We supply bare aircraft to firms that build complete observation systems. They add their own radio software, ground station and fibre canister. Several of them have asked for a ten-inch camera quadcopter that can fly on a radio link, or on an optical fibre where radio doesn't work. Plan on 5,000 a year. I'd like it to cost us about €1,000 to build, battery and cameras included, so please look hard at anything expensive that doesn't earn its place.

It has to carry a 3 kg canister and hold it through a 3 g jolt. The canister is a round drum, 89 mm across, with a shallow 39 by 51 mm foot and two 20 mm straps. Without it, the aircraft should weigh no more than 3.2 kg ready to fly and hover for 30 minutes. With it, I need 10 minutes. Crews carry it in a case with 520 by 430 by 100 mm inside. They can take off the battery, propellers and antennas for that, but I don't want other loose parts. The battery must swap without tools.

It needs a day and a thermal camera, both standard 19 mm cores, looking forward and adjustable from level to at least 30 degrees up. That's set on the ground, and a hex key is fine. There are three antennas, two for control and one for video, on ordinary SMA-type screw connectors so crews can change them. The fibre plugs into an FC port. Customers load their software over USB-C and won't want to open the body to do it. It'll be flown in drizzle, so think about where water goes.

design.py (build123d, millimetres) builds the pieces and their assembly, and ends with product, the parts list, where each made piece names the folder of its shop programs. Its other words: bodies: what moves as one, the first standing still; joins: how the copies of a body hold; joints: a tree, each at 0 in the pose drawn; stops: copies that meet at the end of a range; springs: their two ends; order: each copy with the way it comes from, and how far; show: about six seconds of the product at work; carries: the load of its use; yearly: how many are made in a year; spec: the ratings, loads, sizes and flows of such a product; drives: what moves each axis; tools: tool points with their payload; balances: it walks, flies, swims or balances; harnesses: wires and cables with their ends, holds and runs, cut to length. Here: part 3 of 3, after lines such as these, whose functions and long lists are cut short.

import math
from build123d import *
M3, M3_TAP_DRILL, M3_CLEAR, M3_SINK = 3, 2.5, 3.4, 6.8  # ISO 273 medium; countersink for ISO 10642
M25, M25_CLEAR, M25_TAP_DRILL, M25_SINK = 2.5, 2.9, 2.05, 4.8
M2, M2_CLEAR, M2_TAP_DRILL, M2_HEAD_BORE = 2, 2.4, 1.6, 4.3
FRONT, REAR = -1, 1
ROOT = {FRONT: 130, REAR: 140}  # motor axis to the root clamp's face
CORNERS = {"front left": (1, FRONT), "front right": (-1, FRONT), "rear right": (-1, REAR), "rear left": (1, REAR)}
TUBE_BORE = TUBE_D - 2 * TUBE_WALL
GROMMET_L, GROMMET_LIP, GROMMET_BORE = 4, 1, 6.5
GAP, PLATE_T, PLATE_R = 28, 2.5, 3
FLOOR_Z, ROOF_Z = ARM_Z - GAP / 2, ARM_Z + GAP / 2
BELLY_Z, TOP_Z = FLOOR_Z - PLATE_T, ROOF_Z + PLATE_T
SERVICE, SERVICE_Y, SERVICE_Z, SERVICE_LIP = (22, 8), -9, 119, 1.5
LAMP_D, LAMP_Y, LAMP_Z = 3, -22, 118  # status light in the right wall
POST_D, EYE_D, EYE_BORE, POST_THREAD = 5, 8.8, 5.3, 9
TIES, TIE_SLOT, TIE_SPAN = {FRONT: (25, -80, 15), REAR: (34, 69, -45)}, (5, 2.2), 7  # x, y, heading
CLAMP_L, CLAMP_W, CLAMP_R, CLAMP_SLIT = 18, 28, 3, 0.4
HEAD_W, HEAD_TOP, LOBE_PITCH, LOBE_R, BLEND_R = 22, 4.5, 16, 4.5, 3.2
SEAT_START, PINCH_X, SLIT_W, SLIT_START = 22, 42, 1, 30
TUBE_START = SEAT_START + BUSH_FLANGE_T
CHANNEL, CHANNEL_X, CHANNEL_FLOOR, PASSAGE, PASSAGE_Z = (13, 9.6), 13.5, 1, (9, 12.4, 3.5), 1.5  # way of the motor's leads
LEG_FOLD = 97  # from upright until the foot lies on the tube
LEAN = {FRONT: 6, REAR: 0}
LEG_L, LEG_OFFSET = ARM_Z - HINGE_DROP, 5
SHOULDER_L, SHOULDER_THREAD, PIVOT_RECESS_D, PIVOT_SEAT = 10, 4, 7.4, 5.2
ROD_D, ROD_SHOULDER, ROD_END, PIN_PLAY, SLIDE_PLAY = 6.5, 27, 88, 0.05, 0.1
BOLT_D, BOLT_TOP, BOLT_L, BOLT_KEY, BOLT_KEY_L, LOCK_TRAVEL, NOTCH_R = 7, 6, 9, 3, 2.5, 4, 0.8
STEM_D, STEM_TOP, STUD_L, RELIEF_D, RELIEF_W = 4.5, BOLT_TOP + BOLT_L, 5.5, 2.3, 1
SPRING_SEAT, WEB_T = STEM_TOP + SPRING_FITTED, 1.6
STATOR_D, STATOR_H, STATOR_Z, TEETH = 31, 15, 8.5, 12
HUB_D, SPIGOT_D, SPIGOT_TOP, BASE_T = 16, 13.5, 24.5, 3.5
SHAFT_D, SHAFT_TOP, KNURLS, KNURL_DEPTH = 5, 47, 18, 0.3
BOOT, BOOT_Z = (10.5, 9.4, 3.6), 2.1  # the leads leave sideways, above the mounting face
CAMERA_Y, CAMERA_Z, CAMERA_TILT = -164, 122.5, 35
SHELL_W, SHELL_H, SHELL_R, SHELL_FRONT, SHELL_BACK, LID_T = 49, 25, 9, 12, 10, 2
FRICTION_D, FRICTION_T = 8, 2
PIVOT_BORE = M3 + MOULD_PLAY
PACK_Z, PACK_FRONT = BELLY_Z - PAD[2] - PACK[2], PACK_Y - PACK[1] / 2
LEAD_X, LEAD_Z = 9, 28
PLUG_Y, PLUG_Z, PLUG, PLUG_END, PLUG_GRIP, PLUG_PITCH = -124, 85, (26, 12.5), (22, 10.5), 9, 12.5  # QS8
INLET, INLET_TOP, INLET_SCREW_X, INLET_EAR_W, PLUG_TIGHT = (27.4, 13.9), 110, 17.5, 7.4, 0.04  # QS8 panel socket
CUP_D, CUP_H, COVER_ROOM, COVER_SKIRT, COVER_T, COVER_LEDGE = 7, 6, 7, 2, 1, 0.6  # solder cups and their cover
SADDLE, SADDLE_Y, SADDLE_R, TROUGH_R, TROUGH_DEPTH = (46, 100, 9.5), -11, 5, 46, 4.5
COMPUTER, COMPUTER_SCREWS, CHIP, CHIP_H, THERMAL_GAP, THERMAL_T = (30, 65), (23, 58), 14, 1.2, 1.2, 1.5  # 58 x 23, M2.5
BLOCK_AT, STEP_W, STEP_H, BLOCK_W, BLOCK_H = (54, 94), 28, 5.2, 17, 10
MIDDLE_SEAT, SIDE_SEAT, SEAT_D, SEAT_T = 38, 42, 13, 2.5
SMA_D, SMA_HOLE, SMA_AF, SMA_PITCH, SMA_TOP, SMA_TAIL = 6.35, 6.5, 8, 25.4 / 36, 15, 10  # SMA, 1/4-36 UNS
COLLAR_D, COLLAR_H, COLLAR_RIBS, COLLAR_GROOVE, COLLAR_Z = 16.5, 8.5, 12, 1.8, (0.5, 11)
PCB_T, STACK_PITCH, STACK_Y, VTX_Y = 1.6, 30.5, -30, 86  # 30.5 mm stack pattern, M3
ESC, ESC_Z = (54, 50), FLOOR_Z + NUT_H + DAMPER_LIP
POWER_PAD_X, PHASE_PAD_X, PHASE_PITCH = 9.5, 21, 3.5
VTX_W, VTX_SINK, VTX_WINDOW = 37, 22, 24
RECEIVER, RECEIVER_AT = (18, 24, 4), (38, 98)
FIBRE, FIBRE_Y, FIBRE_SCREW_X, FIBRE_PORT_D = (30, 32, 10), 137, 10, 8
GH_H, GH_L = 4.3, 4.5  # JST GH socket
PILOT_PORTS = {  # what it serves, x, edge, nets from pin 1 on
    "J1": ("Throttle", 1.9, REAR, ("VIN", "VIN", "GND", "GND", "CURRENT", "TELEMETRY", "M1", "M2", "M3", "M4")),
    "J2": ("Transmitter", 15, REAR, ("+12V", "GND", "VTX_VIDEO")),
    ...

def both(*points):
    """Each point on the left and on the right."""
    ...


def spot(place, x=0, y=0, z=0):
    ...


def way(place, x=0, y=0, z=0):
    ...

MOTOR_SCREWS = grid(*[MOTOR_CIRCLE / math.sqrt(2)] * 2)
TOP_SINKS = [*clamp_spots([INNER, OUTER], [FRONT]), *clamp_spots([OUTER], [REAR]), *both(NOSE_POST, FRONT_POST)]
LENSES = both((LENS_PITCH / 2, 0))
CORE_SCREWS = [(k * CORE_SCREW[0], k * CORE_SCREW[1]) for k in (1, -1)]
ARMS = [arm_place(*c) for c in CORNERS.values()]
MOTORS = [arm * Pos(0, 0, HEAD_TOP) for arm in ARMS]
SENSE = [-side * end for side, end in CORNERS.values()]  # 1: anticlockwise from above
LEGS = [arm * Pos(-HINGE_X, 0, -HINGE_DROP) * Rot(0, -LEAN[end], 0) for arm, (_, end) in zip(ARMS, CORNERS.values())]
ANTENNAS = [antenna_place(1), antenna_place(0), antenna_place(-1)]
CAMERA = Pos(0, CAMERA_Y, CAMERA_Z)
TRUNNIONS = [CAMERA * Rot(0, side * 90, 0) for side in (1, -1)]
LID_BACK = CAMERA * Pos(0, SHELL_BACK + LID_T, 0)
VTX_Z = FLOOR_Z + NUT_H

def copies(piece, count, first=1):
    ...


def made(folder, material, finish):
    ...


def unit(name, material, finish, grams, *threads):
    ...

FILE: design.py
def thread(male, d, pitch, start, end):
    return {"male": male, "d": d, "pitch": pitch, "from": start, "to": end}


def put(names, source=None, travel=40):
    return {"put": [names] if isinstance(names, str) else names, **({"from": source, "travel": travel} if source else {})}


CARBON = "phenolic laminate"
ALLOY, CAST_ALLOY, NYLON, COVER_PLASTIC = "aluminium 6061-T6", "aluminium A380", "PA6-GF30", "ASA"
BLACK, ANODISED, PAINTED = "black plastic", "black anodised", "black paint"
ROD_ALLOY, BOLT_STEEL, SPRING_STEEL = "aluminium 7075-T6", "stainless steel 303", "stainless steel 304"
MOTOR = "brushless outrunner motor 3115, 900 rpm/V, 12N14P, 40 milliohm, class H winding, SH magnets, 25 V, 27 A continuous, 47 A peak"
PROPELLER = "two-blade propeller 10 x 4.5 inch, 5 mm bore, balanced, for 15,000 rpm"
DAY_CAMERA, THERMAL_CAMERA = "low-light camera 19 mm, analogue video, 5 V 0.8 W", "thermal camera core 19 mm, 256 x 192, analogue video, 5 V 0.8 W"
STRAP = "hook-and-loop webbing strap 20 x 400 with steel loop"
CORE_THREADS = [thread(False, M2, 0.4, (x, SHELL_BACK, z), (x, SHELL_BACK - 4, z)) for x, z in CORE_SCREWS]
ABOVE, BELOW, AHEAD, BEHIND = (0, 0, 1), (0, 0, -1), (0, -1, 0), (0, 1, 0)
TUBES = [*copies("Front tube", 2), *copies("Rear tube", 2)]
MOUNTS = [*copies("Motor mount", 2), *copies("Rear motor mount", 2)]
PROPELLERS = ["Propeller CCW-1", "Propeller CW-1", "Propeller CCW-2", "Propeller CW-2"]
SOCKETS = ["Antenna socket-1", "Video antenna socket-1", "Antenna socket-2"]
AERIALS = ["Long dipole-1", "Video antenna-1", "Short dipole-1"]

pieces = {
    "Bottom plate": made("bottom_plate", CARBON, "#1c1c1e plastic"),
    "Top plate": made("top_plate", CARBON, "#1c1c1e plastic"),
    "Nose wall": made("nose_wall", NYLON, BLACK),
    "Left wall": made("left_wall", NYLON, BLACK),
    "Right wall": made("right_wall", NYLON, BLACK),
    "Tail wall": made("tail_wall", NYLON, BLACK),
    "Lower clamp": made("lower_clamp", CAST_ALLOY, PAINTED),
    "Upper clamp": made("upper_clamp", CAST_ALLOY, PAINTED),
    "Front tube": made("front_tube", CARBON, "#1c1c1e plastic"),
    "Rear tube": made("rear_tube", CARBON, "#1c1c1e plastic"),
    "Motor mount": made("motor_mount", NYLON, BLACK),
    "Rear motor mount": made("rear_motor_mount", NYLON, BLACK),
    "Tube bush": made("tube_bush", ALLOY, ANODISED),
    "Leg knuckle": made("leg_knuckle", NYLON, BLACK),
    "Lock bolt": made("lock_bolt", BOLT_STEEL, "stainless steel") | {"threads": [thread(False, M3, 0.5, (0, 0, 0), (0, 0, BOLT_L - BOLT_KEY_L))]},
    "Lock spring": made("lock_spring", SPRING_STEEL, "stainless steel"),
    "Leg rod": made("leg_rod", ROD_ALLOY, ANODISED) | {"threads": [thread(True, M3, 0.5, *[(0, 0, ROD_END - STEM_TOP + z) for z in (STUD_L, RELIEF_W)])]},
    "Foot": made("foot", "rubber EPDM", "black rubber"),
    "Camera cradle": made("camera_cradle", NYLON, BLACK),
    "Camera shell": made("camera_shell", COVER_PLASTIC, BLACK),
    "Camera lid": made("camera_lid", COVER_PLASTIC, BLACK),
    "Autopilot board": made("autopilot_board", "FR4", "green plastic"),  # conformally coated, with sockets, button and sensor ports masked
    "Saddle": made("saddle", CAST_ALLOY, PAINTED),
    "Saddle pad": made("saddle_pad", "rubber EPDM", "black rubber"),
    "Terminal cover": made("terminal_cover", NYLON, BLACK),
    "Rear deck": made("rear_deck", COVER_PLASTIC, BLACK),
    "Antenna base": made("antenna_base", NYLON, BLACK),
    "Antenna collar": made("antenna_collar", NYLON, BLACK),
    "Battery pad": made("battery_pad", "rubber EPDM", "black rubber"),
    "Battery holder": made("battery_holder", "PP", BLACK),
    "Battery cap": made("battery_cap", "PP", BLACK),
    "Motor base": unit(MOTOR, ALLOY, ANODISED, 8, *[thread(False, M3, 0.5, (*p, 0), (*p, BASE_T)) for p in MOTOR_SCREWS]),
    "Motor stator": unit(MOTOR, "electrical steel M270-35A", "dark grey paint", 33),
    "Motor winding": unit(MOTOR, "copper", "copper", 19),
    "Motor bearing": unit(MOTOR, "bearing steel 100Cr6", "steel", 2),
    "Motor magnet ring": unit(MOTOR, "steel C45", "black paint", 24),  # with its neodymium magnets
    "Motor bell": unit(MOTOR, ALLOY, ANODISED, 4),
    "Motor shaft": unit(MOTOR, "steel C45", "blackened steel", 7, thread(True, SHAFT_D, 0.8, (0, 0, SHAFT_TOP), (0, 0, SHAFT_TOP - 10))),
    "Propeller CCW": unit(f"{PROPELLER}, anticlockwise", "PA6-GF30", BLACK, 12),
    "Propeller CW": unit(f"{PROPELLER}, clockwise", "PA6-GF30", BLACK, 12),
    "Day camera": unit(DAY_CAMERA, "ABS", BLACK, 6, *CORE_THREADS),
    "Day lens": unit(DAY_CAMERA, "glass", "#0c1018 plastic", 0.4),
    "Thermal camera": unit(THERMAL_CAMERA, ALLOY, ANODISED, 18, *CORE_THREADS),
    "Thermal lens": unit(THERMAL_CAMERA, "glass", "#0c1018 plastic", 0.7),
    "Speed controller": unit("four-channel brushless speed controller, 25 V, 80 A a channel, with current sensor, conformally coated", "FR4", BLACK, 28),
    "Capacitor": unit("electrolytic capacitor 1000 uF 35 V, low ESR, sleeved legs", ALLOY, BLACK, 5),
    "Video transmitter": unit("5.8 GHz video transmitter with heat sink, 12 V 10 W, conformally coated", "FR4", "dark grey plastic", 20),
    "Receiver": unit("two-band radio control receiver, 5 V 0.5 W, conformally coated", "FR4", "dark grey plastic", 4),
    "Fibre interface": unit("optical fibre video and data interface with FC port, 5 V 1 W", ALLOY, ANODISED, 15,
                            *[thread(False, M3, 0.5, (*p, 0), (*p, 5)) for p in both((FIBRE_SCREW_X, 0))]),
    "Vision computer": unit("single-board computer 65 x 30 with video input, 5 V 3 W, conformally coated", "FR4", "green plastic", 12),
    "Thermal pad": unit(f"self-adhesive thermal gap pad {CHIP} x {CHIP} x {THERMAL_T}", "silicone", "grey rubber", 0.8),
    "Satellite receiver": unit("GNSS module 22 x 22 with patch antenna, 5 V 0.2 W, conformally coated", "FR4", "blue plastic", 6),
    "Compass": unit("magnetometer module 22 x 22, 5 V 0.05 W, conformally coated", "FR4", "blue plastic", 3),
    "Battery": unit("lithium-ion flight battery pack 6S3P 21700, 21.6 V 15 Ah, 180 A, with balance socket, thermistor and a protection board that cuts off charging only",
                    "PVC", "#101c2c plastic", 1300),
    "Battery plug": unit("QS8 plug, anti-spark, 110 A continuous, 180 A peak", "PA6", "#e08a1e plastic", 15),

    "Battery socket": unit("QS8 panel socket, 110 A continuous, 180 A peak", "PA6", "#e08a1e plastic", 17,
                           *[thread(False, M3, 0.5, (*p, 0), (*p, 4)) for p in both((INLET_SCREW_X, 0))]),
    "Strap": unit(STRAP, "fabric", "black fabric", 6),
    "Buckle": unit(STRAP, "stainless steel 304", "stainless steel", 0.9),
    **{piece: unit(f"{kind} bulkhead jack, long thread, for 1.13 coax", "brass C360", "blackened steel", 4, thread(True, SMA_D, SMA_PITCH, (0, 0, SMA_TOP), (0, 0, -SEAT_T)))
       for piece, kind in (("Antenna socket", "RP-SMA"), ("Video antenna socket", "SMA"))},  # black-plated brass, as are their nuts
    "Socket nut": unit("long nut 1/4-36 UNS, 8 across flats", "brass C360", "blackened steel", 1.8, thread(False, SMA_D, SMA_PITCH, (0, 0, 0), (0, 0, COLLAR_Z[0] + COLLAR_H))),
    **{piece: unit(name, "ABS", BLACK, grams, thread(False, SMA_D, SMA_PITCH, (0, 0, COLLAR_Z[1]), (0, 0, SMA_TOP))) for piece, name, grams in (
        ("Long dipole", "low-band T dipole antenna, RP-SMA", 17), ("Short dipole", "high-band T dipole antenna, RP-SMA", 13), ("Video antenna", "5.8 GHz mushroom antenna, SMA", 15))},
    "Standoff": unit("round aluminium standoff M3 x 28, female both ends", ALLOY, ANODISED, 1.2,
                     thread(False, M3, 0.5, (0, 0, 0), (0, 0, POST_THREAD)), thread(False, M3, 0.5, (0, 0, GAP), (0, 0, GAP - POST_THREAD))),
    "Pivot screw": unit(f"low-head shoulder screw 4 x {SHOULDER_L}, M3", "stainless steel 304", "blackened steel", 1.7,
                        thread(True, M3, 0.5, (0, 0, -SHOULDER_L), (0, 0, -SHOULDER_L - SHOULDER_THREAD))),
    "Wall screw": unit("countersunk thread-forming screw for plastics 2.5 x 8", "stainless steel 304", "blackened steel", 0.3,
                       thread(True, M25, -1.1, (0, 0, -1.1), (0, 0, -8))),  # negative pitch: it forms its own thread
    "Tube grommet": unit(f"rubber cable bushing for a {TUBE_BORE} mm bore, {GROMMET_BORE} mm hole", "rubber EPDM", "black rubber", 0.8),
    "Service cover": unit(f"oval blanking plug for a {SERVICE[0]} x {SERVICE[1]} slot", "silicone", "black rubber", 0.7),
    "Light pipe": unit(f"panel light pipe {LAMP_D} mm", "PC", "clear", 0.05),
    "Damper": unit("silicone grommet M3 for a 4 mm board hole", "silicone", "red rubber", 0.15),
    "Stack spacer": unit("nylon spacer 6 x 3.2 x 4", "PA6", BLACK, 0.1),
    "Friction washer": unit(f"nylon spacer {FRICTION_D} x {PIVOT_BORE} x {FRICTION_T}", "PA6", BLACK, 0.1),
    **{piece: {"bought": name, "finish": "blackened steel", "material": "stainless steel 304"} for piece, name in {
        "Standoff screw": "ISO10642 M3x8", "Top screw": "ISO10642 M3x8", "Clamp screw": "ISO10642 M3x25", "Pinch screw": "ISO7380 M3x6",
        "Motor screw": "ISO4762 M3x8", "Cradle screw": "ISO7380 M3x6", "Core screw": "ISO4762 M2x5", "Keeper screw": "ISO4762 M2x12",
        "Lid screw": "TAPPING 2.2x6.5", "Socket screw": "ISO7380 M3x6", "Stack screw": "ISO10642 M3x25", "Transmitter screw": "ISO7380 M3x12",
        "Interface screw": "ISO7380 M3x6", "Saddle screw": "ISO4762 M2.5x6", "Computer screw": "ISO4762 M2.5x5", "Deck screw": "ISO7380 M3x10",
        "Base screw": "ISO7380 M3x10", "Propeller nut": "ISO7040 M5", "Pivot nut": "ISO10511 M3", "Stack nut": "ISO10511 M3",
        "Transmitter nut": "ISO10511 M3", "Base nut": "ISO10511 M3", "Nut": "ISO4032 M3", "Dowel": "ISO2338 3x10", "Tilt screw": "ISO7380 M3x8"}.items()},
    "Cradle insert": {"bought": "INSERT M3x4"},
    "Tilt insert": {"bought": "INSERT M3x4"},
}

bodies = {"frame": ["Bottom plate-1"],
          "camera": ["Camera shell-1", "Camera lid-1", "Day camera-1", "Day lens-1", "Thermal camera-1", "Thermal lens-1",
                     *copies("Core screw", 4), *copies("Lid screw", 2), *copies("Tilt insert", 2), *copies("Tilt screw", 2)]}
joints = [{"name": "camera tilt", "type": "hinge", "on": "frame", "moves": "camera", "at": spot(CAMERA), "axis": (-1, 0, 0), "range": (0, CAMERA_TILT),
           "holds_by": ["Friction washer-1", "Camera shell-1"]}]
# Every screw that runs in metal without a lock nut is set with medium thread locker
# Those that touch ASA (camera shell, rear deck), which the liquid would crack, come with a dry nylon locking patch instead
joins = [
    *[[name, "Camera cradle-1", "press"] for name in copies("Cradle insert", 4)],  # knurled and set hot
    *[[name, "Camera shell-1", "press"] for name in copies("Tilt insert", 2)],  # knurled and set hot
    *[[name, "Camera cradle-1", "glue"] for name in copies("Friction washer", 2)],  # tacked with epoxy, so that they stay while the camera goes in
    *[[name, hexagonal, "glue"] for name, hexagonal in zip(copies("Antenna collar", 6), copies("Socket nut", 3) + AERIALS)],
    *[[name, held, "tie"] for name in copies("Strap", 2) for held in ("Bottom plate-1", "Battery holder-1")],  # drawn through the buckle and closed by hook and loop
    ["Battery cap-1", "Battery holder-1", "weld"],  # ultrasonically, in its rebate
    ["Capacitor-1", "Speed controller-1", "solder"], ["Capacitor-1", "Bottom plate-1", "glue"],
    ["Receiver-1", "Bottom plate-1", "glue"], ["Satellite receiver-1", "Top plate-1", "glue"], ["Compass-1", "Top plate-1", "glue"],  # insulating double-sided tape
    ["Battery pad-1", "Bottom plate-1", "glue"], *[[name, "Saddle-1", "glue"] for name in ("Thermal pad-1", *copies("Saddle pad", 4))],
    ["Terminal cover-1", "Battery socket-1", "glue"], ["Service cover-1", "Left wall-1", "snap"], ["Light pipe-1", "Right wall-1", "glue"],
    ["Battery plug-1", "Battery socket-1", "press"]]  # held by its sprung contacts and pulled by hand
stops = [{"joint": "camera tilt", "at": angle, "between": ["Camera shell-1", "Camera cradle-1"]} for angle in (0, CAMERA_TILT)]
drives, springs, arm_steps = [], [], []
for n, (corner, (_, end)), arm, motor, leg, tube, mount, propeller, sense in zip(range(1, 5), CORNERS.items(), ARMS, MOTORS, LEGS, TUBES, MOUNTS, PROPELLERS, SENSE):
    still = [f"Motor base-{n}", f"Motor stator-{n}", f"Motor winding-{n}", *copies("Motor bearing", 2, 2 * n - 1)]
    turning = [f"Motor bell-{n}", f"Motor magnet ring-{n}", f"Motor shaft-{n}"]
    knuckle, rod, bolt, foot = (f"{piece}-{n}" for piece in ("Leg knuckle", "Leg rod", "Lock bolt", "Foot"))
    bodies[f"{corner} rotor"] = [*turning, propeller, f"Propeller nut-{n}"]
    bodies[f"{corner} leg"] = [knuckle, f"Pivot screw-{n}", f"Pivot nut-{n}", f"Lock spring-{n}"]
    bodies[f"{corner} shank"] = [rod, bolt, foot]
    joints += [{"name": f"{corner} rotor", "type": "hinge", "on": "frame", "moves": f"{corner} rotor", "at": spot(motor, z=STATOR_Z), "axis": (0, 0, sense)},
               {"name": f"{corner} leg", "type": "hinge", "on": "frame", "moves": f"{corner} leg", "at": spot(leg), "axis": way(arm, y=1),
                "range": (0, LEAN[end] + LEG_FOLD), "after": {f"{corner} lock": LOCK_TRAVEL}, "holds_by": [bolt, mount], "lifted": True},
               {"name": f"{corner} lock", "type": "slide", "on": f"{corner} leg", "moves": f"{corner} shank", "at": spot(leg, LEG_OFFSET, 0, -SPRING_SEAT),
                "axis": way(leg, z=-1), "range": (0, LOCK_TRAVEL), "holds_by": [bolt, mount], "lifted": True}]
    stops += [{"joint": f"{corner} leg", "at": 0, "between": [knuckle, mount]}, {"joint": f"{corner} leg", "at": LEAN[end] + LEG_FOLD, "between": [foot, tube]},
              {"joint": f"{corner} lock", "at": 0, "between": [bolt, mount]}, {"joint": f"{corner} lock", "at": LOCK_TRAVEL, "between": [bolt, knuckle]}]
    springs.append({"copy": f"Lock spring-{n}", "from": [f"{corner} leg", spot(leg, LEG_OFFSET, 0, -SPRING_SEAT)], "to": [f"{corner} shank", spot(leg, LEG_OFFSET, 0, -STEM_TOP)]})
    # 900 rpm/V is 0.0106 N m/A. The rated 27 A lose 40 W in the hot winding, about 80 K of rise in the propeller's wash; 47 A are for seconds.
    # Hover takes 0.12 N m, or 0.24 with the full payload; the rated torque lifts 17 N, and 13,000 rpm take 0.39 N m and lift 24 N.
    drives.append({"joint": f"{corner} rotor", "by": [f"Motor stator-{n}", f"Motor magnet ring-{n}"], "rated": 0.28, "peak": 0.5, "speed": 78000})
    joins += [[f"Dowel-{n}", f"Lower clamp-{n}", "press"], [foot, rod, "snap"], [f"Tube bush-{n}", tube, "glue"], [f"Tube grommet-{n}", tube, "press"]]
    arm_steps += [
        {"group": f"{corner} leg", "steps": [put(knuckle), put(rod, way(leg, z=-1)), put(f"Lock spring-{n}", way(leg, z=1)), put(bolt, way(leg, z=1)),
                                            put(foot, way(leg, z=-1)), put(f"Pivot nut-{n}", way(leg, y=1))]},
        {"group": f"{corner} tube", "steps": [put(f"Lower clamp-{n}"), put(f"Dowel-{n}", BELOW), put(tube, ABOVE), put(f"Upper clamp-{n}", ABOVE),
                                             put(copies("Keeper screw", 2, 2 * n - 1), ABOVE), put(f"Tube bush-{n}", way(arm, x=1))]},
        put(f"@{corner} tube", ABOVE), put(copies("Clamp screw", 4, 4 * n - 3), BELOW),
        put(mount, way(arm, x=1)), put(f"Pinch screw-{2 * n - 1}", ABOVE), put(f"Pinch screw-{2 * n}", BELOW),
        put(still + turning, ABOVE), put(copies("Motor screw", 4, 4 * n - 3), BELOW), put(f"Tube grommet-{n}", way(arm, x=-1), 15),
        put(f"@{corner} leg", way(leg, z=-1)), put(f"Pivot screw-{n}", way(leg, y=-1))]

order = [
    put("Bottom plate-1"), *arm_steps,
    put("Battery socket-1", ABOVE), put(copies("Socket screw", 2), BELOW),
    {"group": "cradle", "steps": [put("Camera cradle-1"), put(copies("Cradle insert", 4), ABOVE),
                                  *[put(f"Friction washer-{n}", way(place, z=-1), 15) for n, place in enumerate(TRUNNIONS, 1)]]},
    put("@cradle", BELOW), put(copies("Cradle screw", 4), ABOVE),
    *[step for name, nut in zip(copies("Stack screw", 4) + copies("Transmitter screw", 4), copies("Nut", 8)) for step in (put(name, BELOW), put(nut, ABOVE))],
    {"group": "speed controller", "steps": [put("Speed controller-1"), put(copies("Damper", 4), ABOVE), put("Capacitor-1", ABOVE)]},
    put("@speed controller", ABOVE), put("Terminal cover-1", ABOVE), put(copies("Stack spacer", 4), ABOVE),
    {"group": "autopilot", "steps": [put("Autopilot board-1"), put(copies("Damper", 4, 5), ABOVE)]},
    put("@autopilot", ABOVE), put(copies("Stack nut", 4), ABOVE),
    put("Video transmitter-1", ABOVE), put(copies("Transmitter nut", 4), ABOVE),
    put("Receiver-1", ABOVE), put("Fibre interface-1", ABOVE), put(copies("Interface screw", 2), BELOW),
    put(copies("Standoff", 8), ABOVE), put(copies("Standoff screw", 8), BELOW),
    put(["Nose wall-1", "Left wall-1", "Right wall-1", "Tail wall-1"], ABOVE), put("Service cover-1", (1, 0, 0), 10), put("Light pipe-1", (-1, 0, 0), 10),
    {"group": "camera", "steps": [
        put("Camera shell-1"), *[put(f"Tilt insert-{n}", way(place, z=1)) for n, place in enumerate(TRUNNIONS, 1)],
        put(["Day camera-1", "Day lens-1"], BEHIND), put(["Thermal camera-1", "Thermal lens-1"], BEHIND),
        put("Camera lid-1", BEHIND), put(copies("Core screw", 4) + copies("Lid screw", 2), BEHIND)]},
    put("@camera", ABOVE), *[put(f"Tilt screw-{n}", way(place, z=1), 12) for n, place in enumerate(TRUNNIONS, 1)],
    {"group": "saddle", "steps": [put("Saddle-1"), put(copies("Saddle pad", 4), ABOVE), put("Thermal pad-1", BELOW),
                                  put("Vision computer-1", BELOW), put(copies("Computer screw", 4), BELOW)]},
    {"group": "antenna base", "steps": [put("Antenna base-1"), *[step for n in (1, 3, 2) for step in (
        put(SOCKETS[n - 1], way(ANTENNAS[n - 1], z=-1)), put(f"Socket nut-{n}", way(ANTENNAS[n - 1], z=1)), put(f"Antenna collar-{n}", way(ANTENNAS[n - 1], z=1)))]]},
    {"group": "top", "steps": [
        put("Top plate-1"), put("@saddle", ABOVE), put(copies("Saddle screw", 4), BELOW), put(["Satellite receiver-1", "Compass-1"], ABOVE),
        put("@antenna base", ABOVE), put(copies("Base screw", 2), ABOVE), put(copies("Base nut", 2), BELOW)]},
    put("@top", ABOVE), put(copies("Top screw", len(TOP_SINKS)) + copies("Wall screw", 4) + copies("Base screw", 2, 3), ABOVE),
    put("Rear deck-1", ABOVE), put(copies("Deck screw", 4), ABOVE),
    *[step for n, (aerial, place) in enumerate(zip(AERIALS, ANTENNAS), 1) for step in (
        {"group": f"antenna {n}", "steps": [put(aerial), put(f"Antenna collar-{n + 3}", way(place, z=-1))]}, put(f"@antenna {n}", way(place, z=1)))],
    put(PROPELLERS, ABOVE), put(copies("Propeller nut", 4), ABOVE),
    put("Battery pad-1", BELOW),
    {"group": "battery", "steps": [put("Battery holder-1"), put("Battery cap-1", AHEAD), put("Battery-1", ABOVE, 90)]}, put("@battery", BELOW),
    *[{"put": [f"Strap-{n}", f"Buckle-{n}"], "in_place": "threaded"} for n in (1, 2)],
    put("Battery plug-1", BELOW, 15),
]

# Wiring
# 21.6 V: battery (180 A, no cut-out in the discharge path) > 8 AWG > QS8 (110 A, 180 A peak), which is the only isolator > 8 AWG > speed controller and its capacitor.
#   Hover takes 20 A for 38 minutes, or with the full payload 57 A (68 A from a flat pack) for 13 minutes; 13,000 rpm on all four take 123 A.
#   By the speed controller's current sensor the autopilot holds the pack to 160 A for 10 s, 28 N a rotor; any two rotors can have their peak at once.
#   Speed controller (80 A a channel) > the motor's three 16 AWG silicone leads through each arm; 9 A rms in hover, 18 A with the payload, 47 A for seconds.
#   Speed controller > J1 > autopilot, 1 A behind a 2 A fuse; the same lead carries the four throttle lines, current and telemetry.
# 12 V, 2 A regulator on the autopilot: J2 > video transmitter, 0.83 A.
# 5 V, 2 A regulator on the autopilot, 1.3 A in all: J3 > receiver, J4 > fibre interface, J5 > satellite receiver > compass, J6 > cameras, J7 > vision computer.
# 3.3 V, 0.6 A regulator, from 5 V or the USB-C socket J8: the autopilot's controller, sensors, log memory, on-screen display, video buffer and status light.
# The motors have no brakes or encoders. The pilot's switch stops them over radio or fibre, and so does loss of both links.

PACK_AMPS, PHASE_AMPS, CONTACT_AMPS = 68, 21.5, 110  # loaded hover on a flat pack; rms at the rated torque; QS8
COLOURS = {"VIN": "red", "+12V": "red", "+5V": "red", "GND": "black"}
SIGNAL_COLOURS = ("yellow", "white", "green", "blue")
PAD_Z, ESC_FRONT, ESC_BACK = ESC_Z + PCB_T, STACK_Y - ESC[1] / 2, STACK_Y + ESC[1] / 2
CUT = {  # free lengths
    "Battery": 88, "Power": 68, "Throttle": 55, "Transmitter": 65, "Receiver": 85, "Fibre": 90, "Fibre tail": 37, "Navigation": 115,
    "Computer": 80, "Compass": 65, "Camera": 128, "Low band": 105, "Video": 120, "High band": 100}
SLEEVE_CUT, PHASE_CUT = 14, {FRONT: (124, 76, 28), REAR: (134, 57, 85)}  # motor to the sleeve; on to the grommet, the cable tie and the speed controller


def plug_end(on, family, pins, at, out):
    return {"on": on, "by": f"JST {family} {pins}", "at": at, "out": out, "row": (1, 0, 0)}


def port(ref):
    return {"board": "Autopilot board-1", "ref": ref}


def cores(nets, amps, start="a", end="b", first=1):
    return [[net, f"{start}.{first + k}", f"{end}.{k + 1}", f"AWG28 silicone {COLOURS.get(net, SIGNAL_COLOURS[k % 4])}", amps if net in COLOURS else 0.02]
            for k, net in enumerate(nets)]


def signal_lead(ref, on, at, out, amps, *points):
    name, _, _, nets = PILOT_PORTS[ref]
    return {"name": f"{name} lead", "after": "Tail wall-1", "ends": {"a": port(ref), "b": plug_end(on, "GH", len(nets), at, out)},
            "runs": [{"via": ["a", CUT[name], *points, "b"], "cover": "twisted"}], "wires": cores(nets, amps)}


def phase_leads(n, corner):
    """Sleeved, and fed down the open arm as the motor is set on its mount; tied and soldered once the speed controller is in."""
    (side, end), arm = CORNERS[corner], ARMS[n - 1]
    x, y, heading = TIES[end]
    along_arm, to_tie, to_pads = PHASE_CUT[end]
    tube = [spot(arm, -PINCH_X + u) for u in (4, -7)]
    return {"name": f"Motor {corner}", "after": f"Motor base-{n}",
            "ends": {"m": {"on": f"Motor base-{n}", "by": "lead", "at": spot(arm, -BOOT[0], 0, HEAD_TOP + BOOT_Z), "out": way(arm, x=-1), "row": way(arm, y=1), "pitch": 2.95},
                     "e": {"on": "Speed controller-1", "by": "solder", "at": (side * PHASE_PAD_X, STACK_Y + end * (ESC[1] / 2 - 1), PAD_Z + 1.2), "out": (0, end, 0),
                           "row": (1, 0, 0), "pitch": PHASE_PITCH, "after": "@speed controller"}},
            "holds": {"s": {"at": spot(arm, -TUBE_START, 0, PASSAGE_Z), "along": way(arm, x=1, z=0.2)},
                      "g": {"by": f"Tube grommet-{n}", "at": spot(arm, (GROMMET_L - GROMMET_LIP) / 2 - ROOT[end] - CLAMP_L), "along": way(arm, x=1), "after": f"Tube grommet-{n}"},
                      "t": {"tie": "Bottom plate-1", "at": (side * x, y, FLOOR_Z + 3.2), "along": way(Rot(0, 0, side * heading), y=1), "after": "@speed controller"}},
            "runs": [["m", SLEEVE_CUT, "s"], {"via": ["s", along_arm, *tube, "g"], "cover": "shrink"}, ["g", to_tie, "t", to_pads, "e"]],
            "wires": [[f"{phase}{n}", f"m.{k}", f"e.{k}", "AWG16 silicone black", PHASE_AMPS] for k, phase in enumerate("UVW", 1)]}


def power_leads(side, net, colour):
    x = side * PLUG_PITCH / 2
    wires = [[net, "a.1", "b.1", f"AWG8 silicone {colour}", PACK_AMPS]]
    return [{"name": f"Battery lead {colour}", "after": "Battery plug-1", "wires": wires,
             "ends": {"a": {"on": "Battery-1", "by": "lead", "at": (side * LEAD_X, PACK_FRONT, LEAD_Z), "out": (0, -1, 0.45)},
                      "b": {"on": "Battery plug-1", "by": "solder", "at": (x, PLUG_Y, PLUG_Z), "out": BELOW, "amps": CONTACT_AMPS}},
             "runs": [["a", CUT["Battery"], (side * 8, -92, 38.5), (side * 7, -111, 51), (side * 6, -122, 68), "b"]]},
            {"name": f"Power lead {colour}", "after": "@speed controller", "wires": wires,
             "ends": {"a": {"on": "Battery socket-1", "by": "solder", "at": (x, PLUG_Y + CUP_D / 2, INLET_TOP + 3.3), "out": BEHIND, "amps": CONTACT_AMPS},
                      "b": {"on": "Speed controller-1", "by": "solder", "at": (side * POWER_PAD_X, ESC_FRONT + 1, PAD_Z + 2), "out": AHEAD}},
             "runs": [["a", CUT["Power"], (side * (POWER_PAD_X + 1), -85, 111), "b"]]}]


def coax(n, name, on, at, leaves, *points):
    place = ANTENNAS[n - 1]
    return {"name": f"{name} coax", "after": "Base nut-1",
            "ends": {"a": {"on": on, "by": "U.FL", "at": at, "out": ABOVE, "exit": leaves, "keyed": "coloured sleeve"},
                     "b": {"on": SOCKETS[n - 1], "by": "lead", "at": spot(place, z=-SMA_TAIL), "out": way(place, z=-1)}},
            "runs": [["a", CUT[name], *points, "b"]], "cables": [{"kind": "coax", "d": 1.13, "from": "a", "to": "b", "amps": 0.2}]}


CAMERA_NETS = PILOT_PORTS["J6"][3]
RECEIVER_TOP = FLOOR_Z + RECEIVER[2]
harnesses = [
    *power_leads(1, "BAT+", "red"), *power_leads(-1, "GND", "black"),
    *[phase_leads(n, corner) for n, corner in enumerate(CORNERS, 1)],
    signal_lead("J1", "Speed controller-1", (0, ESC_BACK, PAD_Z + GH_H / 2), BEHIND, 0.5, (1, 21, 119), (1, 26, 113), (0, 20, 107), (0, 8, 109)),
    signal_lead("J2", "Video transmitter-1", (0, VTX_Y - VTX_W / 2, VTX_Z + PCB_T + GH_H / 2), AHEAD, 0.83, (13, 36, 115)),
    signal_lead("J3", "Receiver-1", (RECEIVER_AT[0], RECEIVER_AT[1] - RECEIVER[1] / 2, RECEIVER_TOP + GH_H / 2), AHEAD, 0.1, (25, 45, 118), (35, 68, 114)),
    {**signal_lead("J4", "Fibre interface-1", (-8, FIBRE_Y - FIBRE[1] / 2, FLOOR_Z + 7), AHEAD, 0.2),
     "holds": {"t": {"by": "tape", "on": "Bottom plate-1", "at": (-25, VTX_Y + 3, FLOOR_Z + 1.5), "along": BEHIND}},
     "runs": [{"via": ["a", CUT["Fibre"], (-14, 40, 117), (-23, 66, 111), "t", CUT["Fibre tail"], "b"], "cover": "twisted"}]},
    signal_lead("J5", "Satellite receiver-1", (-BLOCK_AT[0], BLOCK_AT[1] - 4, TOP_Z - GH_L), BELOW, 0.05, (-24, 45, 118), (-26, 78, 114), (-42, 90, 113), (-52, 90, 116)),
    signal_lead("J7", "Vision computer-1", (0, SADDLE_Y - COMPUTER[1] / 2, TOP_Z - PCB_T - GH_H / 2), AHEAD, 0.3,
                (-18, -82, 120), (-11, -92, 123), (-3, -84, 126), (0, -62, 126)),
    {"name": "Compass lead", "after": "Base nut-1",
     "ends": {"a": plug_end("Satellite receiver-1", "GH", 4, (-BLOCK_AT[0], BLOCK_AT[1] + 4, TOP_Z - GH_L), BELOW), "b": plug_end("Compass-1", "GH", 4, (*BLOCK_AT, TOP_Z - GH_L), BELOW)},
     "holds": {"t": {"by": "tape", "on": "Top plate-1", "at": (0, BLOCK_AT[1] + 2, ROOF_Z - 1.3), "along": (1, 0, 0)}},
     "runs": [{"via": ["a", CUT["Compass"], (-46, 98, 118), "t", CUT["Compass"], (46, 94, 118), "b"], "cover": "twisted"}], "wires": cores(("+5V", "GND", "SCL", "SDA"), 0.01)},
    {"name": "Camera lead", "after": "Tail wall-1",
     "ends": {"a": port("J6"), **{name: {**plug_end(on, "SH", 3, spot(LID_BACK, x), BEHIND), "keyed": "wire colour"}
                                  for name, on, (x, _) in zip(("thermal", "day"), ("Thermal camera-1", "Day camera-1"), LENSES)}},
     "runs": [{"via": ["a", CUT["Camera"], (9, -96, 122), (-6, -106, 122), (-24, -114, 122), (-22, -128, 121), (-12, -138, 120), "day"], "cover": "twisted"},
              {"via": ["a", CUT["Camera"], (14, -92, 122), (30, -102, 122), (38, -116, 122), (26, -128, 121), (12, -138, 120), "thermal"], "cover": "twisted"}],
     "wires": cores(CAMERA_NETS[:3], 0.16, end="day") + cores(CAMERA_NETS[3:], 0.16, end="thermal", first=4)},
    coax(1, "Low band", "Receiver-1", (RECEIVER_AT[0] + 5, RECEIVER_AT[1] + RECEIVER[1] / 2 - 3, RECEIVER_TOP + 1.2), (1, 0, 0), (54, 107, 109), (59, 107, 116), (50, 108, 123), (30, 108, 119), (16, 112, 118), (10, 122, 121)),
    coax(2, "Video", "Video transmitter-1", (0, VTX_Y + VTX_W / 2 - 3, VTX_Z + PCB_T + 1.2), BEHIND, (-4, 112, 113), (-18, 112, 116), (-27, 102, 118), (-18, 91, 120), (-4, 98, 120), (0, 115, 119)),
    coax(3, "High band", "Receiver-1", (RECEIVER_AT[0] - 5, RECEIVER_AT[1] + RECEIVER[1] / 2 - 3, RECEIVER_TOP + 1.2), (-1, 0, 0), (22, 104, 114), (14, 92, 121), (0, 92, 124), (-8, 106, 122), (-8, 119, 120)),
]


def rotors(turns):
    return {f"{corner} rotor": 360 * turns for corner in CORNERS}


def locks(pulled):
    return {f"{corner} lock": LOCK_TRAVEL if pulled else 0 for corner in CORNERS}


def legs(folded):
    return {f"{corner} leg": LEAN[end] + LEG_FOLD if folded else 0 for corner, (_, end) in CORNERS.items()}


product = {
    "name": "Ten-inch tactical camera quadcopter",
    "yearly": 5000,
    "pieces": pieces, "bodies": bodies, "joins": joins, "joints": joints, "stops": stops, "springs": springs, "drives": drives, "order": order, "harnesses": harnesses,
    "balances": True,
    "tools": [{"on": "Saddle-1", "at": (0, SADDLE_Y, TOP_Z + SADDLE[2] - TROUGH_DEPTH), "payload_kg": 3}],  # the canister's two straps go through the saddle's slots
    "carries": [{"on": ["Saddle-1"], "newtons": 30}],
    "show": [{"move": locks(pulled=True), "seconds": 0.3},
             {"move": legs(folded=True), "seconds": 0.9},
             {"move": legs(folded=False) | {"camera tilt": CAMERA_TILT}, "seconds": 1.1},
             {"move": locks(pulled=False), "seconds": 0.2},
             {"move": rotors(1), "seconds": 1, "steady": True},
             {"move": rotors(9), "seconds": 3, "steady": True}],
    "spec": {"grams": 2550, "volts": 21.6,
             "loads": [*[{"on": name, "newtons": 30, "way": ABOVE, "at": spot(motor)} for name, motor in zip(MOUNTS, MOTORS)],
                       {"on": "Saddle-1", "newtons": 90, "way": AHEAD}]},  # the payload in a jolt of 3 g
}
